**Product**
A four-wheel laser concrete screed robot with a 2 m head. It strikes off and vibrates fresh concrete while the operator walks beside the pour with a radio remote.

**Who needs it**
- Concreting contractors and hire shops, buying from our catalogue. Crews are short of skilled hands, and hand-levelled floors get reworked.
- Crews change weekly, so it must survive rough handling and be easy to service.

**Targets**
- 200 machines a year
- 400 m² an hour
- Surface within 5 mm of the laser plane
- Each end of the head adjusts by at least 200 mm, independently
- Vibration at 3,000 per minute
- Rated power 1.7 kW; 6 h of work on a charge
- Mass up to 450 kg, lifted by crane
- For transport, up to 2.8 m long and 2.1 m high with the head attached
- At least 150 mm clear of the ground when driving with the head raised

**Loads and surroundings**
- Concrete drags on the head with 800 N, and 20 kg clings to it
- It drives on the reinforcing mat, through wet concrete
- Outdoors, 0 to 45 °C, hosed down after every pour

**Must work with**
- The site's rotating laser
- Our 48 V chargers
- Crane slings

**Safety**
- Emergency stops to EN ISO 13850 on machine and remote
- A machine that dies in the pour must still be towed out before the concrete sets

**Cost and making**
- Build cost below €18,000
- We are a welding and machining shop. Tooling for the whole product is limited to €10,000, and two people assemble each machine.

# The design

Distances run forward from the rear axle and up from the surface under the wheels.

**What the pour asks of the machine**

1. **Push.** Drag is 800 N. I allow 15% of the weight for rolling through concrete: 370 kg × 9.81 × 0.15 = 544 N. Together that is 1,344 N.
2. **Speed.** With a 2 m head, 400 m² takes 200 m of passes an hour. At 0.4 m/s that is 500 s, which leaves time for returns and waiting.
3. **Snag.** If the blade catches a starter bar, tyre grip limits the steady push: 370 × 9.81 × 0.6 ≈ 2,200 N. The jolt of stopping 370 kg from 0.4 m/s, 30 J, is still to be worked out. I put all of the 2,200 N on one side of the head.

**Layout: leave no ruts, keep the nose down**

4. **The head trails.** In front, it would finish the surface and the wheels would then rut it.
5. **The battery sits in the nose.** The head hangs behind the rear axle, so the front is light: an estimated 24% of 370 kg, or 89 kg. With the 50 kg battery over the rear axle, 770 mm further back, the front would lose 50 × 770/1,030 = 37 kg.
6. **Rigid rear axle, sprung front.** Four rigid wheels would rock on an uneven mat. Springing all four would cost more and let the head bob. Each front wheel has two 220 mm wishbones and about 39 mm of travel.
7. **Steered front wheels.** Skid steering needs no linkage, but it drags the mat and churns the concrete. One 2 kN cylinder turns a bell crank on a 130 mm lever, giving 260 N m when straight. Two tie rods turn the inner wheel about 32° and the outer about 23°. The body narrows at the nose to clear the tyres.

**One wheel drive, used four times**

8. Driving only the rear wheels would need 1,344 × 0.31/2 = 208 N m each, above the 130 N m rating of a size 90 reducer. Four driven wheels need 104 N m each if they share evenly. A 0.95 N m motor through 140:1 at 90% efficiency gives 120 N m. The light front axle may grip with only 89 × 9.81 × 0.6 = 524 N; each rear wheel then needs (1,344 − 524) × 0.31/2 = 127 N m, above the motor's rating but within the drive's 240 N m peak. At 0.4 m/s the motor turns at about 1,730 rpm, below its rated 3,000.
9. The reducer's spline only drives. The wheel's weight goes through two 32007 taper rollers in a milled 6061 housing. A lip seal and a V-ring keep slurry out.
10. A cast housing would save machining, but its tooling would eat into €10,000. Milled from plate, one housing serves both axles, and at the front it is also the knuckle.

**Holding the blade to the laser**

11. Tilting the whole chassis would make the wheels' bumps part of the control loop. Instead, each end of the head hangs on a sliding mast with its laser receiver on top, so the receiver follows the blade's height directly.
12. **Mast.** Solid 42CrMo4, ground to 29.9 mm and hard chromed. At the lowest setting the blade's edge is 481 mm below the guide bush. A snag gives 2,200 × 481 = 1,058 N m, or 403 MPa on 2,624 mm³. A 30 × 3 tube would see 676 MPa. The snag also twists the shoe that holds the mast's foot, by 2,200 × 97 mm = 213 N m. A 60 mm wide shoe of 8 mm S235 would see 333 MPa and stay bent. Both are therefore bent from 8 mm S355MC, which yields at 355 MPa: the left one, 75 mm wide, sees 267 MPa and the right one, 80 mm wide, 250 MPa. A snag at the blade's end, 430 mm outside the mast, levers more than its own force onto that mast: 2,200 × 1,430/1,000 = 3,146 N at the foot pin, 384 mm below the bush. With the twist that is up to 3,146 × 0.384 + 213 = 1,421 N m, or 542 MPa. The mast must therefore be quenched and tempered, which lets it yield only at 750 MPa.
13. **Grade cylinders.** Half the head and its concrete, plus one mast, come to about 48 kg, or 471 N. Each cylinder gives 1 kN over 250 mm.
14. **Cross slope.** With the cylinders at opposite ends of their stroke, the 1,000 mm span shortens by 32 mm. The left foot is pinned; the right carries a bronze slider in a slot.
15. **Lift and pitch share one actuator.** A second would add cost, weight and wiring. About 125 kg acts 0.42 m behind the pivot, and the rod's lever is 0.246 m at its shortest: 515/0.246 = 2.1 kN against 3 kN. Its screw locks itself.

**Strike first, vibrate second**

16. A 3 mm bent S235 blade strikes off 3 mm above the level of the vibrating plate's sole, and the plate presses the surface down. The plate is a closed box of 2 mm sheet, 2,000 × 200 × 40 mm, with a 45° lead-up. A 3 mm channel stiffens the blade. A snag at the blade's end, 430 mm outside the mast, bends the two by up to 2,200 × 0.43 = 946 N m. With the channel open at the back they would see 307 MPa on 3,082 mm³, above S235's yield. A 2 mm cover welded between its flanges makes it a box: 113 MPa on 8,343 mm³, and 16 MPa of shear from the 213 N m of twist.
17. One 0.5 kN vibrator sits mid-span. Four soft rubber mounts separate the plate from the blade. I estimate the head's rocking at 34 to 43 Hz, below the vibrator's 50 but close to it; this needs testing, and softer mounts if it resonates.

**Power, stops and water**

18. The battery holds 48 V × 90 Ah = 4.3 kWh. Screeding stops at 5% charge, which leaves an average of 684 W over 6 h. The drives are rated at 1.7 kW together but rarely work at once.
19. Both stops act through a two-channel safety relay on two contactors in series. With the key off, 24 V at a rescue socket opens the wheel brakes, and a hand drive raises the head.
20. Electrics sit on an aluminium deck behind a sealed bulkhead, since the nose is slotted for the springs. Seals under the lid, glands and hooded vents face the hose.
21. The head's cables share one 48-pole connector, except for the receivers' coiled cords. Front motor cables loop below the tie rods, with slack for full lock.

**Making 200 a year without costly tooling**

- Chassis and lift frame: sawn S235 box tube and laser-cut plate, welded and powder coated. Pin holes are reamed after welding, which would pull them out of line.
- Body and lid skins: 1.5 mm sheet, laser cut, and bent except for the flat rear wall.
- Hubs, pins and tie rods: 42CrMo4, turned or ground.
- Hub housings, steering arms, guide blocks and mast clamps: milled 6061.
- Hatch gasket: cut with a steel-rule die, which is cheap.
- Bought: wheels, motors, reducers, bearings, cylinders, shocks, receivers, drivers and battery.

**Assembly and service**

1. Weld and coat the frames; set the rivet nuts.
2. Build four wheel drives on the bench.
3. Fit steering, rear drives, front suspension and shocks.
4. Fit floor, battery and wired deck.
5. Lower the body shell, then seal and screw on the rear wall.
6. Fit the lift frame with guides and masts, then its actuator.
7. Pin on the scraper; bolt on the vibrating plate.
8. Fit the wheels and lid; test the stops and zero the sensors.

The lid comes off with four lifting eyes. Fuses lie behind a side hatch, and greased pivots have nipples.

**Check against the brief**

- 2 m head: met, 2,000 mm.
- 400 m²/h: travel speed allows it; output in concrete to be tested.
- 5 mm accuracy: to be tested; the receivers resolve 2 mm.
- 200 mm adjustment: met, 250 mm each side.
- 3,000 vibrations per minute: met, the vibrator's rated speed.
- 800 N drag: to be tested; it is within the wheel drives' peak, but the rear motors may run above their rated torque. Their heating must be worked out before release; if it is too high, they need a larger size.
- 20 kg of clinging concrete: met by the cylinders, as worked above.
- 48 V and 1.7 kW: met, 4 × 300 + 120 + 150 + 2 × 80 + 80 = 1,710 W on a 48 V battery.
- 6 h: to be tested; it holds up to 684 W average. At a constant 1.7 kW the battery lasts 2.4 h.
- 450 kg: met at 398 kg, a sum of part estimates; the first machine gets weighed. That exceeds the 370 kg used above, and raises a snag by 6% to 398 × 9.81 × 0.6 = 2,343 N.
- Transport size: met, about 2.5 of 2.8 m long and 1.9 of 2.1 m high at the worst head and wheel positions, with the receiver poles down.
- 150 mm clearance: 166 mm under the chassis nose on full bump, with the head raised by both the lift and the grade cylinders, but before the tyres flatten. Whether that takes over 16 mm must be measured.
- 0 to 45 °C, hosing, rough handling, driving on the mat in wet concrete, stops and towing out: to be tested. The stops' performance level must be worked out too, and so must the pull that back-drives the reducers. The rescue socket leaves the steering's brake shut; it needs a release.
- Crane slings: met, four swivel eyes rated at 400 kg each; two alone hold 2 × 400 × cos 45° = 566 kg.
- Site laser and 48 V chargers: to be tested with the receivers and the charging inlet.
- 200 a year: no process needs a costly tool; assembly time for two people to be tested.
- €10,000 of tooling: not shown; the gasket die and weld fixtures must be priced.
- Cost: not costed; parts and hours must be added up against €18,000. Repeated drives, a rigid rear axle, one lift actuator and cut-and-bent steel serve it.

Weak spots that stay open:

- The plate shakes unevenly: an estimated 0.12 mm in the middle and 0.35 mm at the ends when clean. If it shows in the surface, the plate's ribs must be stiffer.
- Trimming pitch also moves the head's height, so the grade cylinders must correct it.
- A full snag on one mast puts an estimated 167 MPa in the weld zone of its guide plate. A snag at the blade's end raises that to about 167 × 1,421/1,058 = 224 MPa, close to S235's yield of 235. At 2,343 N it is 239 MPa, above yield, so the guide plate and crossbeam must change to S355 before release.

design.py (build123d, millimetres) builds the pieces and their assembly, and ends with product, the parts list, where each made piece names the folder of its shop programs. Its other words: bodies: what moves as one, the first standing still; joins: how the copies of a body hold; joints: a tree, each at 0 in the pose drawn; loops: pins that close a linkage; couples: gears, screws, belts and cables; rolls: how it runs on the floor; springs: their two ends; cables: drawn only; order: each copy with the way it comes from, and how far; show: about six seconds of the product at work; along: threaded on before the wire is fixed; yearly: how many are made in a year; spec: the ratings, loads, sizes and flows of such a product; drives: what moves each axis; tools: tool points with their payload. Part 1 of 5:

FILE: design.py
"""Four-wheel laser screed robot with a 2 m head. x runs along the head, y forward from the rear axle, z up from the floor."""

import math
from contextlib import contextmanager

from build123d import *


# Stock
SKIN, SKIN_BEND = 1.5, 2  # body sheet and its inside bend radius
STRAP, SHEET, LUG, PAD, SLAB = 2, 3, 5, 8, 12  # sheet and plate gauges
TUBE, WIDE_TUBE, TUBE_WALL, TUBE_CORNER = 40, 100, 3, 5  # box tube 40 x 40 x 3 and 100 x 40 x 3
PITCH = {3: 0.5, 4: 0.7, 5: 0.8, 6: 1, 8: 1.25, 10: 1.5, 12: 1.75, 16: 2}  # ISO 261 coarse
CLEAR = {3: 3.4, 4: 4.5, 5: 5.5, 6: 6.6, 8: 9, 10: 11, 12: 13.5}  # ISO 273 medium
WASHER = {8: (8.4, 16, 1.6), 10: (10.5, 20, 2), 12: (13, 24, 2.5)}  # ISO 7089: bore, outside, thickness
FINE = 1.5  # pitch of glands, panel fittings and the hub's locknut
RIVET_NUT = {4: (6, 10.5), 6: (9, 14)}  # hole, length
LEAD_IN = 0.5

# Wheels: 620 x 204 tyres on 14 inch rims, bolt circle 4 x 110
TYRE_D, TYRE_W, TREAD, TREAD_PITCHES = 620, 204, 14, 15
RIM_SEAT_D, RIM_LIP_D, RIM_WELL_D, RIM_W, RIM_WALL, RIM_DISC, RIM_DISH = 356, 384, 312, 180, 3, 4, 65
STUD_CIRCLE, WHEEL_PILOT = 110, 60
WHEELBASE, FRONT_TRACK, REAR_TRACK = 1030, 910, 880
AXLE_Z = TYRE_D / 2

# Wheel drive, along its axle from the housing's inboard face
HOUSING_L, HOUSING_W, HOUSING_SIDE, HOUSING_TOP, HOUSING_CORNER = 76, 140, 64, 44, 6
BEARING_BORE, BEARING_D, BEARING_W = 35, 62, 18  # taper roller 32007
CUP_SEAT_D = BEARING_D - 0.04  # P7; the cones slide onto the hub, and its nut clamps them on a spacer
BEARINGS_FROM, BEARINGS_TO = 16, 65
CIRCLIP, CIRCLIP_GROOVE = 2, (65, 2.15)  # DIN 472 62 x 2, one behind each cup
CIRCLIPS_AT = (BEARINGS_FROM + BEARING_W, BEARINGS_TO - BEARING_W - CIRCLIP)
CIRCLIP_GROOVES_AT = (CIRCLIPS_AT[0] + CIRCLIP - CIRCLIP_GROOVE[1], CIRCLIPS_AT[1])
CONE_SPACER_D, CONE_SPACER_L = 42, BEARINGS_TO - BEARINGS_FROM - 2 * BEARING_W
SEAL_BORE, SEAL_D, SEAL_W, V_RING_LAND = 45, 65, 8, 67  # DIN 3760 45 x 65 x 8; V-ring VA-65
HUB_NOSE, HUB_FACE, HUB_FLANGE_D, HUB_FLANGE, HUB_PILOT = 4, 95, 138, 12, 6
HUB_SPLINED, HUB_HOLLOW_D, HUB_RELIEF, STUD_HOLE = 40, 28, (32.5, 15, 18), 10.5
LOCKNUT_D, LOCKNUT_W = 50, 11  # GUK7
REDUCER_D, REDUCER_L, REDUCER_SQUARE, REDUCER_FLANGE, REDUCER_CIRCLE, REDUCER_PILOT, REDUCER_RATIO = 80, 128, 90, 10, 100, 3, 140  # size 90 planetary
SHAFT_D, SHAFT_L, SPLINES, SPLINE_D, SPLINE_W, SPLINE_PLAY = 21, 40, 6, 25, 5, 0.08  # ISO 14 spline 6 x 21 x 25, sliding fit
MOTOR_SQUARE, MOTOR_FLANGE, MOTOR_CIRCLE, MOTOR_PILOT_D, MOTOR_SHAFT_D, MOTOR_KEY = 60, 7, 70, 50, 14, (5, 9)  # 60 mm servo flange
STATOR_L, BRAKE_L, ENCODER_L, MOTOR_SOCKET = 76, 30, 24, (45, 28)
REDUCER_RIM, REDUCER_RING, MOTOR_RING = (60, 5), 2, 1.5  # bore and height of the pilot's rim; cords of the ISO 3601 O-rings round both pilots
REDUCER_GROOVE, MOTOR_GROOVE = (85.4, 1.5), (54, 1.15)  # diameter, depth: each ring is squeezed by a quarter, and fills 77% of its groove
MOUNT_HOLES = [(x, y) for x in (-58, 58) for y in (-20, 20)]
HOUSING_THREADS, REDUCER_RECESS = {6: 17, 10: 20, 16: 27}, REDUCER_RIM[1] + 0.5  # depths
FRONT_HOUSING_X = FRONT_TRACK / 2 - RIM_DISH - HUB_FACE
REAR_HOUSING_X = REAR_TRACK / 2 - RIM_DISH - HUB_FACE

# Pivots: locked pins in greased and sealed bronze flange bushes 16 x 18 x 12 (ISO 3547)
PIN, SMALL_PIN, PIN_PLAY, PIN_HEAD, PIN_TAIL = 16, 12, 0.05, 3, 5
CLIP_GROOVE, CLIP_D, CLIP_T = 9, 18.5, 1.1  # DIN 6799, on the small pins
PIN_TOP, PIN_END, KEEPER_FLAT, KEEPER_SLOT, KEEPER_SCREW, KEEPER = 8, 2, 5, SHEET + 0.2, 20, (25, 22)
GREASE_HOLE, NIPPLE_THREAD, SLEEVE_NIPPLE_AT = 3, 5.5, -30  # DIN 71412 A M6
PIVOT_SEAL, LIFT_SEAL = (25, 32, 2), (25, 32, 2.5)  # sponge rings, drawn free: bore, outside, thickness
BUSH_D, BUSH_L, BUSH_FLANGE, END_PLAY = 18, 12, 1, 0.8
LUG_W, LUG_REACH, LUG_NOSE = 38, 30, 16

# Front suspension and steering
ROD_END_BALL, ROD_END_W, ROD_END_HEAD, ROD_END_L, ROD_END_SIZE = 22.2, 16, (32, 12), 54, 12  # ISO 12240-4 K
SWIVEL_BORE, SWIVEL_BALL, SWIVEL_W, SWIVEL_D, SWIVEL_RING_W = 16, 28.6, 21, 32, 15  # spherical plain bearing GE16PW
SWIVEL_CLIP, SWIVEL_GROOVE, SWIVEL_WASHER = (3.25, 1.15), (33.7, 1.3), (31, 5)  # spiral ring without eyes, in the DIN 472 groove for 32
KINGPIN_AT, ARM_RISE, ARM_PIVOT_X, ARM_GAP, ARM_SWING = 25, 85, 100, 130, (-1.8, 8.5)
KINGPIN_X = FRONT_HOUSING_X + KINGPIN_AT
HOUSING_H = 2 * (ARM_RISE - SWIVEL_W / 2 - SWIVEL_WASHER[1])
SLEEVE_D, SLEEVE_L = 30, ARM_GAP - 2 * BUSH_FLANGE - END_PLAY
BOSS_D, BOSS_ENDS, BOSS_SHOULDER_D, BOSS_SEAT_D = 44, (-9, 11.5), 30, SWIVEL_D - 0.02  # 2.7 of land lies behind the groove
ARM_L, ARM_ROOT_W, ARM_TIP_W = KINGPIN_X - ARM_PIVOT_X, 112, 60
SHOCK_FOOT, SHOCK_TOP = (250, AXLE_Z + ARM_RISE + SLAB / 2 + LUG_REACH), (135, 700)
SHOCK_DROOP, SHOCK_BUMP = 5, 23  # it rides close to its rebound stop, so that the head's drag cannot raise the nose
SHOCK_L = math.dist(SHOCK_FOOT, SHOCK_TOP)
SPRING_D, SPRING_WIRE, SPRING_TURNS, SPRING_FOOT, SPRING_L, SPRING_FREE = 64, 9, 8, 62, 190, 196  # 50 N/mm, 300 N at ride height
SPRING_SPIGOT_D = SPRING_D - 2 * SPRING_WIRE - 2
STEER_ARM_L, STEER_ARM_T, STEER_ARM_TIP, STEER_ARM_H, STEER_ARM_WINDOW = 180, 25, 24, 128, (REDUCER_SQUARE + 2, 7.5)
CRANK_Y, CRANK_LEVER, CRANK_FORK, CRANK_W = 690, 130, 25, 40
TIE_Y, TIE_X, TIE_D, TIE_BACK = WHEELBASE - STEER_ARM_L, FRONT_HOUSING_X - STEER_ARM_T / 2, 18, 36
TIE_L, TIE_THREAD = TIE_X - CRANK_FORK - 2 * TIE_BACK, 24
CRANK_TOP = AXLE_Z + STEER_ARM_TIP / 2
STEER_STROKE, STEER_LEAD, STEER_BODY_L, STEER_MOTOR_X, FORK_W = 130, 5, 305, 70, 36
OVERTRAVEL = 5  # from a cylinder's end switch to its piston's buffer
STEER_OVERTRAVEL = 1.5  # the steering cylinder's buffers are the lock stops, which keep the tyres off the nose

# Chassis
FRAME_W, FRAME_BACK, RAIL_END, NOSE_FRAME_W = 2 * REAR_HOUSING_X, -172, 540, 396
SPINE_Z, KEEL_Z, SPINE_END, KEEL_BACK = AXLE_Z + ARM_RISE, AXLE_Z - ARM_RISE, 1240, 245
FRAME_Z, FLOOR_Z, TOP_RAIL_Z = SPINE_Z + TUBE, SPINE_Z + 1.5 * TUBE, 780
BACK_Y, AXLE_MEMBER_Y, MID_Y, STRAP_YS, NOSE_MEMBER_Y = FRAME_BACK + TUBE / 2, 90, RAIL_END - TUBE / 2, (640, 900), 1130
RAIL_X, POST_YS = FRAME_W / 2 - TUBE / 2, (KEEL_BACK + TUBE / 2, SPINE_END - TUBE / 2)
AXLE_PLATE_W, AXLE_PLATE_FOOT, GUSSET_L = 180, 245, 130
STEER_L = CRANK_Y - POST_YS[0]

# Body and lid
BODY_X, NOSE_X, WAIST_Y, NOSE_Y, FRONT_SEAM = FRAME_W / 2 + SKIN, 202, 545, 1322, 30
WALL_FOOT, NOSE_FOOT, CHIN_Y = 345, 508, 1160
SPRING_SLOT_W, SPRING_SLOT_TOP = 80, 636
WALL_SCREW_Z, CORD_SOCKET, CORD_ELBOW, CORD_GLAND, BREATHER = 725, (159, 715), (85, 42), (-115, 597), (163, 639)
BACK_SCREW_X, BACK_SCREW_ZS = 265, (625, WALL_SCREW_Z)
HEAD_SOCKET, HEAD_NECK, HEAD_PLUG_L, HEAD_SOCKET_BACK, HEAD_FLANGE, HEAD_SCREWS = (-120, 706), 40, 56, 24, 54, 44
RESCUE_AT, KEY_SWITCH_AT, INLET_AT, FAN_AT, OUTLET_AT = (85, 690), (150, 690), (215, 690), (-30, 660), (790, 660)  # on the right wall
VENT_FRAME, VENT_CUT_OUT, VENT_SCREWS, VENT_HOOD, FAN_DEPTH, OUTLET_DEPTH = 148, 124, 134, 25, 52, 14
HATCH_AT, HATCH, HATCH_OPENING, HATCH_CORNER, HATCH_PITCH = (385, 615), 230, 180, 12, 103
HATCH_SCREWS = [(a * HATCH_PITCH, b * HATCH_PITCH) for a in (-1, 0, 1) for b in (-1, 0, 1) if a or b]
GASKET, HATCH_SPACER = 5, (6.4, 12, 3.5)  # the spacers stop the foam at a squeeze of 30%
LID_GAP, LID_Z, SKIRT_Z, HUMP_Z, BROW_Z = 4, 815, 738, 890, 820
HUMP_YS = (783, 846, 1260)  # foot of the slope, then the two edges of the crown
LID_X, LID_NOSE_X = BODY_X + LID_GAP + SKIN, NOSE_X + LID_GAP + SKIN
LID_BACK, LID_FRONT, LID_NOTCH = FRAME_BACK - 2 * SKIN - LID_GAP, NOSE_Y + LID_GAP + SKIN, (60, 800)
LID_WAIST = WAIST_Y + round((LID_GAP + SKIN) * math.tan(math.radians(22.5)), 1)
REAR_EYE_X, FRONT_EYE_X = 255, 110
STOP_AT, START_AT, ANTENNA_AT, PANEL_THREAD = (60, 968), (65, 1100), (-133, 1140), 22  # IEC 60947-5-1 22 mm holes
LID_RIB_YS, LID_RIB_H, LID_RIB_END, HUMP_RIB_Y = (50, 270, 490), 26, 11, 1062
LID_RIB_ROOM = 30  # from the foremost rib's edge down to the battery's leads
LID_SEAL, LID_SEAL_INSET, LID_SEAL_FITTED = (10, 8), 2, 5.5  # sponge strip under the lid; the walls' top edges squeeze it by 31%
WALL_TOP, CREST_Z, CREST_END = LID_Z - SKIN - LID_SEAL_FITTED, HUMP_Z - SKIN - LID_SEAL_FITTED, (1005, 1025)  # under the lid
EYE_BOSS = (25, LID_SEAL[1])  # the lid rests on it, and its seal passes beside it
EDGE_SEAL_GRIP, EDGE_SEAL_WALL, EDGE_SEAL_GAP, EDGE_SEAL_SQUEEZE, BEAD = 10, 2, 3, 1.3, 5
BULKHEAD_Y, BULKHEAD_TOP, FLOOR_W, NOSE_SCREW_X = 990, HUMP_Z - SKIN - EDGE_SEAL_GAP, FRAME_W - 2 * TUBE - 4, 178
BULKHEAD_GLANDS, BULKHEAD_GLAND_Z = {"start": 90, "antenna": -135}, 820
GLAND_THREAD, MOTOR_GLAND_THREAD, GLANDS = 16, 25, [(-212, 190), (212, 190), (212, 440), (-176, 770), (176, 770)]
DRAIN_D, DRAINS = 8, [(s * x, y) for s in (-1, 1) for x, y in ((212, -20), (212, 320), (100, 974))]

# Battery and equipment
BATTERY, BATTERY_Y, BATTERY_MAT = (300, 390, 280), sum(STRAP_YS) / 2, 3
BUFFER, BUFFER_X, BUFFER_SQUEEZE = (20, 6), 130, 1
STRAP_SIDE, STRAP_FOOT, STRAP_TOP = BATTERY[0] / 2 + 1, NOSE_FRAME_W / 2 - 3, BATTERY[2] + BATTERY_MAT + BUFFER[1] - BUFFER_SQUEEZE
BATTERY_POLES = {name: (x, -170) for name, x in (("data", -110), ("key", -60), ("charge", -10), ("minus", 40), ("plus", 90))}
DECK_W, DECK_T, DECK_RISE, DECK_FOOT, DECK_SCREW_X = 380, 5, 40, 36, 150
DECK_Y, DECK_SPAN, DECK_Z = (MID_Y - AXLE_MEMBER_Y) / 2, MID_Y + AXLE_MEMBER_Y, FLOOR_Z + SKIN + DECK_RISE + DECK_T
UNIT_FOOT, UNIT_EAR, PLUG_H, PLUG_PITCH, PLUG_ROW = 3, 14, 14, 22, 5
UNITS = {  # length over the ears, width, height, plugs, places on the deck
    "Main fuse": (110, 40, 36, "contactor, converter, battery", [(130, 460)]),
    "Contactor": (120, 60, 66, "out, mirror, coil, in", [(10, 460), (-120, 460)]),
    "Precharge unit": (112, 50, 30, "in, coil, mirror, out", [(-25, 388)]),
    "Brake chopper": (100, 56, 36, "supply", [(-135, 388)]),
    "Distributor": (150, 76, 40, "wheel 1, actuator 2, actuator 1, wheel 2, wheel 3, vibrator, converter, wheel 4, chopper, plus, precharge, minus", [(110, 388)]),
    "Wheel driver": (170, 86, 36, "bus in, supply, motor, release, bus out", [(-95, 215), (95, 215), (-95, 304), (95, 304)]),
    "Actuator driver": (150, 76, 32, "bus out, supply, axis 1, axis 2, bus in", [(105, 131), (-105, 131)]),
    "Converter 12 V": (140, 56, 28, "board, plus, minus, fan, safety relay", [(-115, 62)]),
    "Vibrator driver": (100, 56, 28, "motor, bus in, supply", [(10, 62)]),
    "Radio receiver": (110, 56, 26, "bus, antenna, stop", [(125, 62)]),
    "Safety relay": (140, 60, 40, "board stop, board mirror, radio, stop, start, supply, mirror 2, mirror 3, coil, mirror 1", [(110, -15)]),
}
BOARD, BOARD_AT, BOARD_RISE = (120, 80, 1.6), (-70, -12), 10
BOARD_HOLES = [(x, y) for x in (-55, 55) for y in (-35, 35)] + [(0, -21), (0, 21)]
BOARD_ROWS = {31: ["supply", "coil", "precharge", "stop", "mirror"], -31: ["left receiver", "head", "drivers", "right receiver", "radio", "battery"]}
BOARD_PLUGS = {name: (17 * (k - 2.5), y) for y, row in BOARD_ROWS.items() for k, name in enumerate(row)}

# Lift frame
PIVOT_Y, PIVOT_Z, LIFT_ARM_X, LIFT_ARM_H, LIFT_ARM_TAIL, LIFT_LUG_GAP, LIFT_LUG_TOP = -222, 470, 225, 60, 27, 48, 560
LIFT_BOSS_D, LIFT_END_PLAY = 30, 1.8
LIFT_BOSS_L = LIFT_LUG_GAP - 2 * BUSH_FLANGE - LIFT_END_PLAY
BEAM, BEAM_L, BEAM_Y, BEAM_Z = 50, 876, -607, 475
BEAM_CAP_H, BEAM_CAP_LAND, BEAM_DRAIN, BEAM_DRAIN_X = 90, 6, 6, 410
BEAM_FRONT, BEAM_TOP = BEAM_Y + BEAM / 2, BEAM_Z + BEAM / 2
LIFT_TOP, LIFT_FOOT = (FRAME_BACK - LUG_REACH, TOP_RAIL_Z), (BEAM_Y, BEAM_TOP + LUG_REACH)
LIFT_L, LIFT_RANGE, LIFT_LEAD, LIFT_HEAD_L, LIFT_BODY_L, LIFT_MOTOR = math.dist(LIFT_TOP, LIFT_FOOT), (-135, 15), 4, 135, 315, (68, 26, 118)
LIFT_TUBE_D, LIFT_TUBE_SEAT, LIFT_SEAM, LIFT_CASE_W, LIFT_RAIL, LIFT_LEAD_AT = 40, 20, 74, 54, (18, 34), (-42, 90)
TILT_UNIT, TILT_SOCKET, TILT_AT = (70, 38, 24), (0, -29, 12), (300, BEAM_Y, BEAM_TOP)
LEVEL, LEVEL_SOCKET, LEVEL_BACK = (64, 30, 20), (0, 0, 30), 17  # on the blade's channel, behind the left hanger

# Masts and grade cylinders
MAST_X, MAST_Y, MAST_D, MAST_TOP = 500, -615, 30, 1340
MAST_GROUND, MAST_CHAMFER = MAST_D - 0.1, 1.5  # 35 um of chrome bring it to 29.97, f7
GUIDE_D, GUIDE_WALL, GUIDE_L, WIPER_D, WIPER_W = 52, 10, 310, 42, 7  # wiper 30 x 42 x 7
GUIDE_BUSH_BORE, GUIDE_BUSH_D, GUIDE_BUSH_L, GUIDE_BUSH_AT = MAST_D + 0.04, 34, 40, 9  # PTFE-lined bush 30 x 34 x 40 (ISO 3547), pressed in
CLAMP_W, CLAMP_H, CLAMP_CORNER, CLAMP_BOLTS, SLIT = 106, 100, 3, (78, 56), 2
CLAMP_REACH, GUIDE_Z = BEAM_FRONT - MAST_Y, BEAM_Z - CLAMP_H / 2
COLLAR_D, COLLAR_H, COLLAR_ROOF, COLLAR_SCREW_Z, COLLAR_SCREW_L = 76, 45, 5, 16, 16
CYLINDER_X, CYLINDER_Z, CYLINDER_D, CYLINDER_L, CYLINDER_CASE, CYLINDER_MOTOR_X, CYLINDER_SCREWS = 74, 469, 38, 438, 33, 42, 20
GRADE_RANGE, GRADE_LEAD, ROD_TOP, ROD_WIPER_H = (-85, 165), 4, 1020, 5  # fully in, the link stays 28 above the case: room for a finger
ANGLE, ANGLE_W, ANGLE_SCREW_DROP = (50, 50), 38, 32
GRIP_Z, GRIP_H, GRIP_D, GRIP_REACH, LINK_W, LINK_SCREW_ZS = 876, 42, 46, 36, 34, (10, 32)
GRIP_EAR, GRIP_EAR_REACH, GRIP_SCREW_X, GRIP_PIN, GRIP_PIN_MOUTH = 22, 39, 31, (8, 45), 10
POLE_D, POLE_WALL, POLE_L, SCREW_PAD, WING_SCREW_L, THUMB_SCREW_L = 36, 2.5, 600, (14, 6), 12, 25
POLE_SCREWS = {1275: -1, 945: 1}  # height, side in y
RECEIVER_Z, RECEIVER_Y, RECEIVER_BASE, RECEIVER, RECEIVER_RING = 1407, -62, (105, 80, 28), (99, 74, 185), (44, 33, 36)
RECEIVER_BAND, RECEIVER_EAR, RECEIVER_TAPER, PANEL, PANEL_Z, GRADE_MARK_Z = (49, 11), 38, 1.2, (58, 146), 85, 104
RECEIVER_SCREW_Z = RECEIVER_RING[1] + RECEIVER_RING[2] / 2
RECEIVER_TURN = {-1: 0, 1: -25}  # each is turned on its pole by hand
FOOT_PIN_Z, FOOT_W, FOOT_BELOW, FOOT_ABOVE, FOOT_SPIGOT = 135, 32, 20, 35, 15
FOOT_GAP, FOOT_SOCKET_D = FOOT_W + 2 * BUSH_FLANGE + END_PLAY, 20
FOOT_SPIGOT_D = FOOT_SOCKET_D - 0.3
FOOT_SLOT, FOOT_SLOT_R, SLOTTED_FOOT_W, SLOTTED_FOOT_BELOW = (76, 26), 7.5, 92, 24
SLIDER, SLIDER_CORNER = (24, FOOT_GAP - END_PLAY, FOOT_SLOT[1] - 0.08), 3
SLIDER_TRAVEL, SLIDER_SPARE = 32, 6  # opposite ends of the grade strokes take 32 off the span; two weldments may differ by 6 more, either way

# Scraper and vibrating plate
BLADE_L, BLADE_EDGE, BLADE_KNEES, BLADE_LIP, SHEET_BEND = 1860, (8, 38), (66, 215), (25, 246), 4
CHANNEL, CHANNEL_Z, WING_Y = (40, 100), 150, -460
CHANNEL_BACK = MAST_Y + FOOT_GAP / 2 + PAD
BLADE_Y = CHANNEL_BACK + CHANNEL[0]
COVER_INSET = 4  # room for the cover's welds, and for the ends of the foot pins and hanger screws
SHOE_W, SHOE_DROP, SHOE_BACK, SHOE_TOP = 75, 52, 22, CHANNEL_Z + CHANNEL[1] / 2 - FOOT_PIN_Z
WIDE_SHOE_W = 80
HANGER_X, HANGER_W, HANGER_ARM_W, HANGER_WEB_GAP, HANGER_TIP, HANGER_KNEE = 385, 92, 58, 38, -846, (-690, 208)
HANGER_BOLTS = [(x, z) for x in (-35, 35) for z in (152, 192)]
HANGER_Y, HANGER_SLOT = CHANNEL_BACK - PAD, 10
PLATE_L, PLATE_W, PLATE_H, PLATE_WALL, PLATE_BEND, PLATE_Y, PLATE_Z = 2000, 200, 40, 2, 3, -780, 35
PLATE_NOSE = 38  # run of the 45 degree lead-up, which presses the concrete under the sole
RIB_H, RIB_YS, BRIDGE_W, VIBRATOR_PAD_W, PLATE_VENT = 35, (-871.5, -715.5), 90, 180, 5
RIB_T = 6  # gauge of the two long ribs, which spread the vibrator's force along the plate
BRIDGE_Y, BRIDGE_L, BRIDGE_TOP = sum(RIB_YS) / 2, RIB_YS[1] - RIB_YS[0] + RIB_T + 10, PLATE_Z + PLATE_H + RIB_H + PAD
MOUNT_D, MOUNT_RING, MOUNT_NECK_D, MOUNT_TUBE_D, MOUNT_YS = 28, 12.5, 19, 13, (-825, -690)  # two-piece fail-safe mounts, M8
MOUNT_WASHER_D, MOUNT_WASHER = 34, 2.5
MOUNT_SQUEEZE = 1.5  # each ring is drawn free: the screw squeezes it by this much before the washer meets the tube
MOUNT_H, BRIDGE_FRONT = 2 * MOUNT_RING + LUG, MOUNT_YS[1] + 20
HANGER_Z = BRIDGE_TOP + MOUNT_RING
VIBRATOR_D, VIBRATOR_L, VIBRATOR_COVER, VIBRATOR_RISE, VIBRATOR_FOOT = 70, 84, 36, 42, 8
VIBRATOR_HOLES = [(x, y) for x in (-20, 20) for y in (-44, 44)]

X, Y, Z = Vector(1, 0, 0), Vector(0, 1, 0), Vector(0, 0, 1)
BASE = (Align.CENTER, Align.CENTER, Align.MIN)
CUT = Mode.SUBTRACT


# Sketches and features that many pieces share


def outline(points, plane=Plane.XY):
    """A closed sketch; a point's third number is its corner radius."""
    with BuildSketch(plane) as sketch:
        Polygon(*[p[:2] for p in points], align=None)
        for u, v, radius in (p for p in points if len(p) == 3):
            fillet(sketch.vertices().sort_by_distance((u, v))[0], radius)
    return sketch.sketch


def mirrored(half):
    """An outline that is symmetric about its second axis, from its right half."""
    return half + [(-p[0], *p[1:]) for p in reversed(half)]


def bent(line, gauge, radius, plane):
    """The section of a bent sheet whose metal lies to the left of the mould line."""
    points = [Vector(p) for p in line]
    ways = [(b - a).normalized() for a, b in zip(points, points[1:])]
    near, far = [], []
    for point, before, after in zip(points, ways[:1] + ways, ways + ways[-1:]):
        inner = point + Z.cross(before + after) * gauge / (1 + before.dot(after))
        turn = before.cross(after).Z
        radii = [[], []] if abs(turn) < 1e-9 else [[radius + gauge], [radius]] if turn > 0 else [[radius], [radius + gauge]]
        near.append((point.X, point.Y, *radii[0]))
        far.append((inner.X, inner.Y, *radii[1]))
    return outline(near + far[::-1], plane)


def box_section(width, height, plane, wall=TUBE_WALL, corner=TUBE_CORNER):
    with BuildSketch(plane) as sketch:
        RectangleRounded(width, height, corner)
        RectangleRounded(width - 2 * wall, height - 2 * wall, corner - wall, mode=CUT)
    return sketch.sketch


def nose(root, reach, radius):
    """A lug's sketch: its root on the first axis between the given ends, its round nose about (0, reach)."""
    with BuildSketch() as sketch:
        flanks = []
        for end, hand in zip(root, (1, -1)):
            turn = math.atan2(reach, -end) + hand * math.asin(radius / math.hypot(end, reach))
            run = math.sqrt(end**2 + reach**2 - radius**2)
            flanks.append((end + run * math.cos(turn), run * math.sin(turn)))
        with BuildLine():
            Polyline(flanks[0], (root[0], 0), (root[1], 0), flanks[1])
            ThreePointArc(flanks[1], (0, reach + radius), flanks[0])
        make_face()
    return sketch.sketch


def turn(profile, mode=Mode.ADD):
    """Revolves (radius, z) points about z."""
    revolve(outline(profile, Plane.XZ), Axis.Z, mode=mode)


def groove(diameter, start, end):
    """A square groove round z, down to the given diameter."""
    turn([(diameter / 2, start), (diameter, start), (diameter, end), (diameter / 2, end)], CUT)


def barrel(diameter, start, end, mode=Mode.ADD):
    """A round feature between two points; plain numbers lie on z."""
    start, end = (Vector(p) if isinstance(p, (tuple, Vector)) else Z * p for p in (start, end))
    with Locations(Plane(start, z_dir=end - start)):
        Cylinder(diameter / 2, (end - start).length, align=BASE, mode=mode)


def holes(diameter, mouths, way, depth):
    for mouth in mouths:
        barrel(diameter, Vector(mouth), Vector(mouth) + way * depth, CUT)


def tapped(size, mouths, way, depth):
    """Blind threads, each with its tap drill and drill point."""
    core, drilled = round(size - PITCH[size] + 0.01, 1) / 2, depth + 2 * PITCH[size]
    section = [(0, 0), (size / 2, 0), (size / 2, depth), (core, depth), (core, drilled), (0, drilled + 0.6 * core)]
    for mouth in mouths:
        plane = Plane(mouth, z_dir=way)
        revolve(outline(section, Plane(mouth, x_dir=plane.x_dir, z_dir=-plane.y_dir)), Axis(mouth, way), mode=CUT)


def hexagon(across, start, height, mode=Mode.ADD):
    with BuildSketch(Plane.XY.offset(start)) as sketch:
        RegularPolygon(across / 2, 6, major_radius=False)
    extrude(sketch.sketch, height, mode=mode)


def on_circle(diameter, first=45):
    """Four places on a bolt circle."""
    return [(diameter / 2 * math.cos(math.radians(a)), diameter / 2 * math.sin(math.radians(a))) for a in range(first, first + 360, 90)]


def on_square(side):
    """Four places at the corners of a square."""
    return [(s * side / 2, k * side / 2) for s in (-1, 1) for k in (-1, 1)]


def chamfered_square(side, corner):
    return mirrored([(side / 2 - corner, -side / 2), (side / 2, corner - side / 2), (side / 2, side / 2 - corner), (side / 2 - corner, side / 2)])


def ring_profile(bore, outside, start, end, inner=LEAD_IN, outer=LEAD_IN):
    """A ring's section with all four edges broken."""
    a, b = bore / 2, outside / 2
    return [(a + inner, start), (b - outer, start), (b, start + outer), (b, end - outer),
        (b - outer, end), (a + inner, end), (a, end - inner), (a, start + inner)]


# Standard parts


def make_cap_screw(size, length):
    head, key = {3: (5.5, 2.5), 4: (7, 3), 5: (8.5, 4), 6: (10, 5), 8: (13, 6), 10: (16, 8), 12: (18, 10), 16: (24, 14)}[size]
    with BuildPart() as screw:
        turn([(0, -length), (size / 2 - 0.4, -length), (size / 2, 0.4 - length), (size / 2, 0), (head / 2, 0),
            (head / 2, 0.9 * size), (head / 2 - 0.08 * size, size), (0, size)])
        hexagon(key, 0.45 * size, size, CUT)
    return screw.part


def make_button_screw():
    with BuildPart() as screw:
        turn([(0, -16), (2.4, -16), (3, -15.4), (3, 0), (5.25, 0), (5.25, 0.5), (4.5, 1.7), (2.5, 3.3), (0, 3.3)])
        hexagon(4, 1.3, 2, CUT)
    return screw.part


def make_clamp_bolt():
    with BuildPart() as bolt:
        turn([(0, -80), (4.4, -80), (5, -79.4), (5, 0), (0, 0)])
        hexagon(16, 0, 6.4)
    return bolt.part


def make_set_screw():
    with BuildPart() as screw:
        turn([(0, -COLLAR_SCREW_L), (2.4, -COLLAR_SCREW_L), (3, 0.6 - COLLAR_SCREW_L), (3, 0), (0, 0)])
        hexagon(3, -4, 4, CUT)
    return screw.part


def make_thumb_screw():
    with BuildPart() as screw:
        turn([(0, -THUMB_SCREW_L), (2.4, -THUMB_SCREW_L), (3, 0.6 - THUMB_SCREW_L), (3, 0), (6, 0), (6, 3), (8, 3), (8, 8), (7, 9), (0, 9)])
    return screw.part


def make_wing_screw():
    with BuildPart() as screw:
        turn([(0, -WING_SCREW_L), (2.4, -WING_SCREW_L), (3, 0.6 - WING_SCREW_L), (3, 0), (6.5, 0), (5.5, 14, 2), (0, 14)])
        extrude(outline(mirrored([(4, 3), (16, 7, 3), (16, 17, 3)]), Plane.XZ), 3, both=True)
    return screw.part


def make_o_ring(bore, cord):
    with BuildPart() as ring:
        Torus((bore + cord) / 2, cord / 2)
    return ring.part


def make_clamp_lever():
    with BuildPart() as lever:
        turn([(0, -20), (2.4, -20), (3, -19.4), (3, 0), (5, 0), (5, 4), (6.5, 4), (6.5, 22, 3), (0, 22)])
        extrude(outline([(0, 12), (40, 22, 2), (40, 28, 2), (0, 20)], Plane.XZ), 4, both=True)
    return lever.part


def make_spring_pin():  # without its slit
    diameter, length = GRIP_PIN
    with BuildPart() as pin:
        turn(ring_profile(diameter - 3, diameter, -length / 2, length / 2, 0.2))
    return pin.part


def make_grease_nipple():
    with BuildPart() as nipple:
        turn([(0, -NIPPLE_THREAD), (3, -NIPPLE_THREAD), (3, 3), (2.4, 4), (2.4, 5.5), (3.25, 7), (2.2, 10), (0, 10)])
        hexagon(7, 0, 3)
    return nipple.part


def make_ring(bore, outside, thickness):
    with BuildPart() as ring:
        barrel(outside, 0, thickness)
        Hole(bore / 2)
    return ring.part


def make_nut(size, across, height):
    with BuildPart() as nut:
        hexagon(across, 0, height)
        Hole(size / 2)
    return nut.part


def make_lock_nut(size):
    across, body, height = {10: (16, 8.4, 11.4), 12: (18, 10.8, 14.4)}[size]
    with BuildPart() as nut:
        hexagon(across, 0, body)
        barrel(across - 1, body, height)
        Hole(size / 2)
    return nut.part


def make_rivet_nut(size):  # flush with the wall; the bulge that setting raises behind the wall is left out
    outside, length = RIVET_NUT[size]
    with BuildPart() as nut:
        turn([(size / 2, -length), (outside / 2 - LEAD_IN, -length), (outside / 2, LEAD_IN - length), (outside / 2, 0), (size / 2 + 0.3, 0),
            (size / 2 + 0.3, -4), (size / 2, -4)])
    return nut.part


def make_battery_buffer():
    diameter, height = BUFFER
    with BuildPart() as buffer:
        turn([(0, 0), (diameter / 2, 0), (diameter / 2, 1.6 - height), (diameter / 2 - 1.6, -height), (0, -height)])
    return buffer.part


def make_clip():
    with BuildPart() as clip:
        with BuildSketch():
            Circle(CLIP_D / 2)
            Circle(CLIP_GROOVE / 2, mode=CUT)
            Rectangle(CLIP_D, 0.85 * CLIP_GROOVE, align=(Align.MIN, Align.CENTER), mode=CUT)
        extrude(amount=CLIP_T)
    return clip.part


def make_flange_bush():
    with BuildPart() as bush:
        barrel(BUSH_D + 6, 0, BUSH_FLANGE)
        barrel(BUSH_D, BUSH_FLANGE - BUSH_L, 0)
        Hole(PIN / 2)
    return bush.part


def make_rod_end():
    head, width = ROD_END_HEAD
    with BuildPart() as end:
        Cylinder(head / 2, width)
        barrel(ROD_END_SIZE, (2 - head / 2, 0, 0), (-ROD_END_L, 0, 0))
        Sphere(ROD_END_BALL / 2 + 0.05, mode=CUT)
    return end.part


def make_ball(bore, ball, width):
    with BuildPart() as inner:
        Sphere(ball / 2)
        Box(ball, ball, width, mode=Mode.INTERSECT)
        Hole(bore / 2 + 0.05)
    return inner.part


def make_swivel_ring():
    with BuildPart() as ring:
        Cylinder(SWIVEL_D / 2, SWIVEL_RING_W)
        Sphere(SWIVEL_BALL / 2 + 0.05, mode=CUT)
    return ring.part


def make_swivel_washer():
    """Wider than the ball, and coned so that the ball can tilt."""
    outside, height = SWIVEL_WASHER
    with BuildPart() as washer:
        turn([(SWIVEL_BORE / 2 + 0.1, 0), (10, 0), (10, 2), (outside / 2, height - 1), (outside / 2, height), (SWIVEL_BORE / 2 + 0.1, height)])
    return washer.part


def make_swivel_circlip():  # its two flat turns are drawn as one, open between their ends
    (wall, thickness), radius = SWIVEL_CLIP, SWIVEL_GROOVE[0] / 2
    with BuildPart() as clip:
        with BuildSketch():
            Circle(radius)
            Circle(radius - wall, mode=CUT)
            Rectangle(radius, 8, align=(Align.MIN, Align.CENTER), mode=CUT)
        extrude(amount=thickness)
    return clip.part


def make_lifting_eye():
    """M10; its ring swivels on the bolt to face the sling, and is drawn as one with it"""
    with BuildPart() as eye:
        turn([(0, -17), (4.4, -17), (5, -16.4), (5, 0), (12.5, 0), (12.5, 4), (8, 8), (0, 8)])
        with Locations((0, 0, 23)):
            Torus(17.5, 5, rotation=(90, 0, 0))
    return eye.part


def make_gland():
    with BuildPart() as gland:
        turn([(0, -8), (8, -8), (8, 0), (7.6, 0), (7.6, 5.5), (10.6, 5.5), (10.6, 19), (7.6, 25), (0, 25)])
        hexagon(19, 0, 3.5)
        Hole(5)
    return gland.part


def make_motor_gland():
    """Its halves close round a ready-made lead, whose plug has passed through the hole."""
    neck = MOTOR_GLAND_THREAD / 2
    with BuildPart() as gland:
        turn([(0, -10), (neck, -10), (neck, 0), (14, 0), (14, 18), (11, 22), (0, 22)])
        hexagon(30, 0, 6)
        Hole(6.5)
    return gland.part


def make_breather():
    with BuildPart() as breather:
        turn([(0, -8), (GLAND_THREAD / 2, -8), (GLAND_THREAD / 2, 0), (9, 0), (9, 20, 4), (0, 20)])
        hexagon(19, 0, 4)
    return breather.part


def make_board_spacer():
    with BuildPart() as spacer:
        hexagon(5.5, 0, BOARD_RISE)
        barrel(3, -6, 0)
        holes(3, [(0, 0, BOARD_RISE)], -Z, 7.5)
    return spacer.part


def make_rubber_mount():
    """The lower ring, whose neck fills the hole in the hanger."""
    bore, neck, outside = MOUNT_TUBE_D / 2, MOUNT_NECK_D / 2, MOUNT_D / 2
    with BuildPart() as mount:
        turn([(bore, -MOUNT_SQUEEZE), (outside, -MOUNT_SQUEEZE, 2), (outside, MOUNT_RING, 2),
            (neck, MOUNT_RING), (neck, MOUNT_RING + LUG), (bore, MOUNT_RING + LUG)])
    return mount.part


def make_mount_cushion():
    """The upper ring, on which the plate's weight rests."""
    free = MOUNT_RING + MOUNT_SQUEEZE
    with BuildPart() as cushion:
        turn([(MOUNT_TUBE_D / 2, 0), (MOUNT_D / 2, 0, 2), (MOUNT_D / 2, free, 2), (MOUNT_TUBE_D / 2, free)])
    return cushion.part


def make_mast_bush():
    with BuildPart() as bush:
        turn(ring_profile(GUIDE_BUSH_BORE, GUIDE_BUSH_D, 0, GUIDE_BUSH_L, 0.3))
    return bush.part


def make_lip_seal(bore, outside, width):
    a, b = bore / 2, outside / 2
    with BuildPart() as seal:
        turn([(b, 0), (b, width), (a + 1, width), (a, width - 2), (a, 1.5), (a + 2.5, 1.5), (a + 2.5, width - 2), (b - 1.5, width - 2), (b - 1.5, 0)])
    return seal.part


# Wheel, about z, with its middle at z = 0 and its open side up


def make_tyre():
    radius, side, seat, bead = TYRE_D / 2, TYRE_W / 2, RIM_SEAT_D / 2, RIM_W / 2
    lugs = [  # across and along the tread, for half its width
        [(-10, -8), (14, -12), (46, 18), (36, 38), (16, 18), (-4, 14)],
        [(8, 74), (22, 90), (60, 70), (66, 48), (50, 46), (36, 60)],
        [(58, 6), (66, 28), (92, 18), (116, 18), (116, -10), (82, -10)],
        [(72, 78), (78, 100), (116, 86), (116, 58), (92, 60)],
    ]

    both = lambda half: [(r, s * z) for s in (-1, 1) for r, z in half[::-s]]
    crown = both([(radius - 0.5, 22), (radius - 8, 54), (radius - 24, side - 20), (radius - 46, side - 4), (radius - 76, side)])
    carcass = both([(radius - TREAD, 28), (radius - 25, 62), (radius - 46, side - 18), (radius - 70, side - 6),
        (radius - 90, side - 3), (radius - 106, side - 5), (RIM_LIP_D / 2, bead), (seat, bead)])
    air = both([(radius - TREAD - 9, 34), (radius - 50, side - 28), (radius - 84, side - 12), (RIM_LIP_D / 2, bead - 12), (seat - 1, bead - 12)])
    pitch = []
    for hand, shift in ((1, 0), (-1, 0.42 * 360 / TREAD_PITCHES)):
        for lug in lugs:
            middle = sum(v for _, v in lug) / len(lug)
            with BuildPart() as block:
                extrude(outline([(hand * (v - middle), hand * u) for u, v in lug], Plane.YZ.offset(radius - 62)), 70)
                extrude(outline(crown, Plane.XZ), 50, both=True, mode=Mode.INTERSECT)
            pitch.append(block.solid().rotate(Axis.Z, hand * math.degrees(middle / radius) + shift))
    with BuildPart() as tyre:
        turn(carcass)
        add(Compound([block.rotate(Axis.Z, 360 * k / TREAD_PITCHES) for k in range(TREAD_PITCHES) for block in pitch]))
        turn(air, CUT)
    return tyre.part


def make_rim():
    seat, well, bead = RIM_SEAT_D / 2, RIM_WELL_D / 2, RIM_W / 2
    steps = [(seat, 62), (seat - 9, 52), (seat - 9, 30), (well, 16), (well, -70), (seat, -80)]
    lip, edge = RIM_LIP_D / 2, bead + RIM_WALL
    tyre_side = [(lip, bead), (seat, bead), *steps, (seat, -bead), (lip, -bead)]
    inside = [(lip, -edge), (seat - RIM_WALL, -edge, 5), *[(r - RIM_WALL, z + math.copysign(1, z)) for r, z in reversed(steps)],
        (seat - RIM_WALL, edge, 5), (lip, edge)]
    with BuildPart() as rim:
        turn(tyre_side + inside)
        with BuildSketch(Plane.XY.offset(-RIM_DISH)):
            Circle(well - 1)
            Circle(WHEEL_PILOT / 2 + 0.1, mode=CUT)
            with Locations(*on_circle(STUD_CIRCLE)):
                Circle(CLEAR[10] / 2, mode=CUT)
            with PolarLocations(112, 8):
                Circle(20, mode=CUT)
        extrude(amount=RIM_DISC)
        barrel(9, (seat - 11, 0, 42), (seat - 40, 0, 56))  # valve
    return rim.part


# Bought parts of a wheel drive, about z


def make_bearing_cup():
    with BuildPart() as cup:
        turn([(BEARING_D / 2, 4), (BEARING_D / 2, BEARING_W), (26.1, BEARING_W), (29.1, 4)])
    return cup.part


def make_bearing_cone():
    with BuildPart() as cone:
        turn([(BEARING_BORE / 2, 1), (BEARING_BORE / 2 + 1, 0), (24, 0), (24, 3), (29.05, 4),
            (26.2, 17), (21, 17), (21, BEARING_W), (BEARING_BORE / 2, BEARING_W)])
    return cone.part


def make_circlip(outside, thickness):  # of even width and without its eyes
    with BuildPart() as clip:
        with BuildSketch():
            Circle(outside / 2)
            Circle(0.42 * outside, mode=CUT)
            Rectangle(outside, 14, align=(Align.MIN, Align.CENTER), mode=CUT)
        extrude(amount=thickness)
    return clip.part


def make_slurry_ring():
    bore, gap = V_RING_LAND / 2 - 0.3, HUB_FACE - HUB_FLANGE - HOUSING_L
    with BuildPart() as ring:
        turn([(bore, 0), (bore, 2 - gap), (bore + 5, -gap), (bore + 5.5, 1 - gap), (bore + 2, 3 - gap), (bore + 5.5, 3 - gap), (bore + 4, 0)])
    return ring.part


def make_hub_locknut():
    with BuildPart() as nut:
        turn([(BEARING_BORE / 2, 0), (LOCKNUT_D / 2, 0), (LOCKNUT_D / 2, LOCKNUT_W - 2), (22, LOCKNUT_W), (BEARING_BORE / 2, LOCKNUT_W)])
        with PolarLocations(LOCKNUT_D / 2, 4):
            Box(4, 5, 2 * LOCKNUT_W, mode=CUT)
    return nut.part


def make_wheel_stud():
    with BuildPart() as stud:
        turn([(0, -3), (8, -3), (8, 0), (STUD_HOLE / 2 + 0.04, 0), (STUD_HOLE / 2 + 0.04, HUB_FLANGE - 1),
            (5, HUB_FLANGE), (5, 31), (4.2, 32), (0, 32)])
    return stud.part


def make_plug(bore, flange):
    rib = bore / 2 + 0.2
    with BuildPart() as plug:
        turn([(0, 2), (flange / 2, 2), (flange / 2, 0), (rib, 0), (rib, -10), (rib - 3, -10), (rib - 3, 0), (0, 0)])
    return plug.part


def bulkhead_outline(gap=EDGE_SEAL_GAP):
    """The opening between the walls and under the lid, less the gap which the seal fills."""
    wall = NOSE_X - SKIN - gap
    return outline(mirrored([(wall, 0), (wall, HUMP_Z - SKIN - gap)]), Plane.XZ)


def make_edge_seal():
    """Grips the bulkhead's edge; its sponge lip is drawn free, and the walls and the lid squeeze it."""
    with BuildPart() as seal:
        extrude(bulkhead_outline(-EDGE_SEAL_SQUEEZE), SKIN / 2 + EDGE_SEAL_WALL, both=True)
        extrude(bulkhead_outline(), SKIN / 2, both=True, mode=CUT)
        Box(2 * (NOSE_X - EDGE_SEAL_GRIP - 4), TUBE, BULKHEAD_TOP - EDGE_SEAL_GRIP, align=BASE, mode=CUT)
        split(bisect_by=Plane.XY.offset(FLOOR_Z + BEAD))
    return seal.part


def lid_plan(inset, front):
    """The lid from above as far as front, less a margin at its sides and back."""
    wide, narrow, waist = LID_X - inset, LID_NOSE_X - inset, LID_WAIST - inset * math.tan(math.radians(22.5))
    return outline(mirrored([(wide, LID_BACK + inset), (wide, waist), (narrow, waist + wide - narrow), (narrow, front)]))


def make_lid_seal():
    """Sticks under the lid, from the bulkhead's seal back, and comes straight down on the walls' top edges; it is drawn free."""
    (width, thickness), end = LID_SEAL, BULKHEAD_Y - SKIN - EDGE_SEAL_WALL
    with BuildPart() as seal:
        extrude(bent(LID_LINE[2:-1], SKIN + thickness, SKIN_BEND, Plane.YZ), LID_X, both=True)
        extrude(bent(LID_LINE, SKIN, SKIN_BEND, Plane.YZ), LID_X, both=True, mode=CUT)
        extrude(lid_plan(LID_SEAL_INSET, end), HUMP_Z, mode=Mode.INTERSECT)
        extrude(lid_plan(LID_SEAL_INSET + width, BULKHEAD_Y), HUMP_Z, mode=CUT)
    return seal.part


def spline_outline(width, top):
    """Straight-sided teeth about z, joined inside the shaft's core."""
    root = width / 2 / math.tan(math.pi / SPLINES)
    tooth = [Vector(root, -width / 2), Vector(top, -width / 2), Vector(top, width / 2)]
    return [tuple(corner.rotate(Axis.Z, 360 * k / SPLINES))[:2] for k in range(SPLINES) for corner in tooth]


def make_reducer_case():
    with BuildPart() as case:
        extrude(outline(chamfered_square(REDUCER_SQUARE, 5)), -REDUCER_FLANGE)
        pilot, (bore, rim) = (REDUCER_D - 0.03) / 2, REDUCER_RIM
        turn([(0, 0), (pilot, 0), (pilot, rim - LEAD_IN), (pilot - LEAD_IN, rim), (bore / 2, rim), (bore / 2, REDUCER_PILOT), (0, REDUCER_PILOT)])
        barrel(REDUCER_D, -REDUCER_FLANGE, 26 - REDUCER_L)
        extrude(outline(chamfered_square(MOTOR_SQUARE + 2, 2), Plane.XY.offset(-REDUCER_L)), 26)
        turn([(0, 4), (12.55, 4), (12.55, -24), (34, -24), (34, -96), (16.05, -96), (16.05, 4 - REDUCER_L),
            (MOTOR_PILOT_D / 2, 4 - REDUCER_L), (MOTOR_PILOT_D / 2, -REDUCER_L), (0, -REDUCER_L)], CUT)
        barrel(MOTOR_GROOVE[0], -REDUCER_L, MOTOR_GROOVE[1] - REDUCER_L, CUT)
        holes(CLEAR[6], on_circle(REDUCER_CIRCLE), -Z, REDUCER_FLANGE)
        holes(5, [(x, y, -REDUCER_L) for x, y in on_circle(MOTOR_CIRCLE)], Z, 12)
    return case.part


def make_reducer_output():
    with BuildPart() as output:
        turn([(0, SHAFT_L), (SHAFT_D / 2 - 1, SHAFT_L), (SHAFT_D / 2 - 0.015, SHAFT_L - 1), (SHAFT_D / 2 - 0.015, REDUCER_PILOT),
            (12.5, REDUCER_PILOT), (12.5, -24.1), (33, -24.1), (33, -62), (0, -62)])
        extrude(outline(spline_outline(SPLINE_W - SPLINE_PLAY, SPLINE_D / 2 - 0.3), Plane.XY.offset(REDUCER_PILOT)), SHAFT_L - REDUCER_PILOT - 1)
    return output.part


def make_reducer_input():
    with BuildPart() as stage:
        turn([(0, -62.5), (33, -62.5), (33, -95.9), (16, -95.9), (16, 6 - REDUCER_L), (MOTOR_SHAFT_D / 2, 6 - REDUCER_L),
            (MOTOR_SHAFT_D / 2, 32 - REDUCER_L), (0, 32 - REDUCER_L)])
        with Locations((0, 0, -REDUCER_L)):
            Box(MOTOR_KEY[1] + 0.3, MOTOR_KEY[0], 32, align=(Align.MIN, Align.CENTER, Align.MIN), mode=CUT)
    return stage.part


def make_motor_stator():
    with BuildPart() as stator:
        extrude(outline(chamfered_square(MOTOR_SQUARE, 2)), -MOTOR_FLANGE)
        extrude(outline(chamfered_square(MOTOR_SQUARE, 18)), -STATOR_L)
        barrel(MOTOR_PILOT_D - 0.03, 0, 3)
        barrel(18, (0, 0, -MOTOR_SOCKET[1]), (MOTOR_SOCKET[0], 0, -MOTOR_SOCKET[1]))
        turn([(0, 3), (7.55, 3), (7.55, -14), (16, -14), (16, -64), (5.05, -64), (5.05, -STATOR_L), (0, -STATOR_L)], CUT)
        holes(CLEAR[5], on_circle(MOTOR_CIRCLE), -Z, MOTOR_FLANGE)
    return stator.part

def make_motor_rotor():
    tail = -STATOR_L - BRAKE_L - 12
    with BuildPart() as rotor:
        turn([(0, 30), (MOTOR_SHAFT_D / 2, 30), (MOTOR_SHAFT_D / 2, 3), (7.5, 3), (7.5, -14.1),
            (15.5, -14.1), (15.5, -63.9), (5, -63.9), (5, tail), (0, tail)])
        with BuildSketch(Plane.YZ):
            with Locations((0, 18)):
                SlotOverall(20, MOTOR_KEY[0], rotation=90)
        extrude(amount=MOTOR_KEY[1])
    return rotor.part


def make_motor_brake():
    with BuildPart() as brake:
        extrude(outline(chamfered_square(MOTOR_SQUARE, 18)), -BRAKE_L)
        Hole(5.5)
    return brake.part


def make_motor_encoder():
    with BuildPart() as encoder:
        turn([(5.5, 0), (28, 0), (28, -ENCODER_L, 4), (0, -ENCODER_L), (0, -14), (5.5, -14)])
    return encoder.part


# Coil-over, along z from its lower eye; both eyes lie along y


def shock_eye(z):
    barrel(26, (0, (END_PLAY - TUBE) / 2, z), (0, (TUBE - END_PLAY) / 2, z))
    holes(SMALL_PIN, [(0, -TUBE, z)], Y, 2 * TUBE)


def make_shock_body():
    seat, mouth = SPRING_FOOT + SPRING_L, SPRING_FOOT + 50
    with BuildPart() as body:
        turn([(0, SHOCK_L - 9), (9, SHOCK_L - 9), (14, seat + 6), (SPRING_D / 2, seat + 4), (SPRING_D / 2, seat),
            (SPRING_SPIGOT_D / 2, seat), (SPRING_SPIGOT_D / 2, seat - 10), (19, seat - 10), (19, mouth), (0, mouth)])
        barrel(12.1, mouth, mouth + 20, CUT)
        barrel(30, mouth + 20, mouth + 32 + SHOCK_DROOP + SHOCK_BUMP, CUT)
        shock_eye(SHOCK_L)
    return body.part


def make_shock_rod():
    piston = SPRING_FOOT + 70 + SHOCK_DROOP
    with BuildPart() as rod:
        turn([(0, 9), (9, 9), (15, SPRING_FOOT - 8), (SPRING_D / 2, SPRING_FOOT - 4), (SPRING_D / 2, SPRING_FOOT), (SPRING_SPIGOT_D / 2, SPRING_FOOT),
            (SPRING_SPIGOT_D / 2, SPRING_FOOT + 8), (6, SPRING_FOOT + 8), (6, piston), (14.95, piston), (14.95, piston + 12), (0, piston + 12)])
        shock_eye(0)
    return rod.part


def make_shock_spring():
    coil = (SPRING_D - SPRING_WIRE) / 2
    with BuildPart() as spring:
        with BuildLine() as path:
            Helix((SPRING_L - SPRING_WIRE) / SPRING_TURNS, SPRING_L - SPRING_WIRE, coil, center=(0, 0, SPRING_WIRE / 2))
        with BuildSketch(Plane(path.line @ 0, z_dir=path.line % 0)):
            Circle(SPRING_WIRE / 2)
        sweep(is_frenet=True)
    return spring.part


# Electric cylinders, along z from the fixed end

PISTON_L, STEER_RANGE = 30, (-STEER_STROKE / 2, STEER_STROKE / 2)
STEER_PISTON, GRADE_PISTON = 110 - STEER_RANGE[0], CYLINDER_L - 55 - GRADE_RANGE[1]


def drive_screw(diameter, start, end):
    """A cylinder's screw with the collar of its thrust bearings."""
    turn([(0, start), (diameter, start), (diameter, start + 14), (diameter / 2, start + 14), (diameter / 2, end), (0, end)])


def screw_seat(diameter, start, end):
    barrel(2 * diameter + 0.1, start - 0.1, start + 14.1, CUT)
    barrel(diameter + 0.1, start, end, CUT)


def push_rod(outside, piston, screw, start, end):
    """A hollow rod with the screw's nut in its piston."""
    top = start + PISTON_L
    turn([(screw / 2 + 0.05, start), (piston / 2, start), (piston / 2, top), (outside / 2, top), (outside / 2, end),
        (0, end), (0, end - 8), (screw / 2 + 1, end - 8), (screw / 2 + 1, top), (screw / 2 + 0.05, top)])


def piston_bore(diameter, start, stroke, overtravel=OVERTRAVEL):
    """The room of a piston that stands at start; it meets its buffers just past the end switches."""
    barrel(diameter + 0.1, start + stroke[0] - overtravel, start + PISTON_L + stroke[1] + overtravel, CUT)


def make_rod_wiper(rod, outside):
    with BuildPart() as wiper:
        turn([(rod / 2 + 0.05, 0), (outside / 2, 0), (outside / 2, ROD_WIPER_H - 2), (outside / 2 - 3, ROD_WIPER_H), (rod / 2 + 0.05, ROD_WIPER_H)])
    return wiper.part


def fork(z, way):
    """A clevis over a 12 mm plate, its pin along y and its root toward way."""
    with Locations((0, 0, z + way * 16)):
        Box(28, FORK_W, 60)
    with Locations((0, 0, z + way * 11)):
        Box(28, SLAB + END_PLAY, 50, mode=CUT)
    holes(SMALL_PIN, [(0, -FORK_W, z)], Y, 2 * FORK_W)


def make_steering_case():
    with BuildPart() as case:
        with BuildSketch(Plane.XY.offset(46)):
            with Locations((STEER_MOTOR_X / 2, 0)):
                RectangleRounded(STEER_MOTOR_X + 58, 58, 8)
        extrude(amount=36)
        extrude(outline(chamfered_square(50, 7), Plane.XY.offset(82)), STEER_BODY_L - ROD_WIPER_H - 82)
        fork(0, 1)
        screw_seat(16, 60, STEER_PISTON)
        piston_bore(40, STEER_PISTON, STEER_RANGE, STEER_OVERTRAVEL)
        barrel(25.1, STEER_PISTON, STEER_BODY_L, CUT)
    return case.part


def make_steering_motor():
    with BuildPart() as motor:
        extrude(outline(chamfered_square(56, 9)), 100)
        barrel(50, 100, 124)
        barrel(16, 124, 136)
    return motor.part


def make_steering_screw():
    with BuildPart() as screw:
        drive_screw(16, 60, STEER_BODY_L - 22)
    return screw.part


def make_steering_rod():
    with BuildPart() as rod:
        push_rod(25, 40, 16, STEER_PISTON, STEER_L - 46)
        fork(STEER_L, -1)
    return rod.part
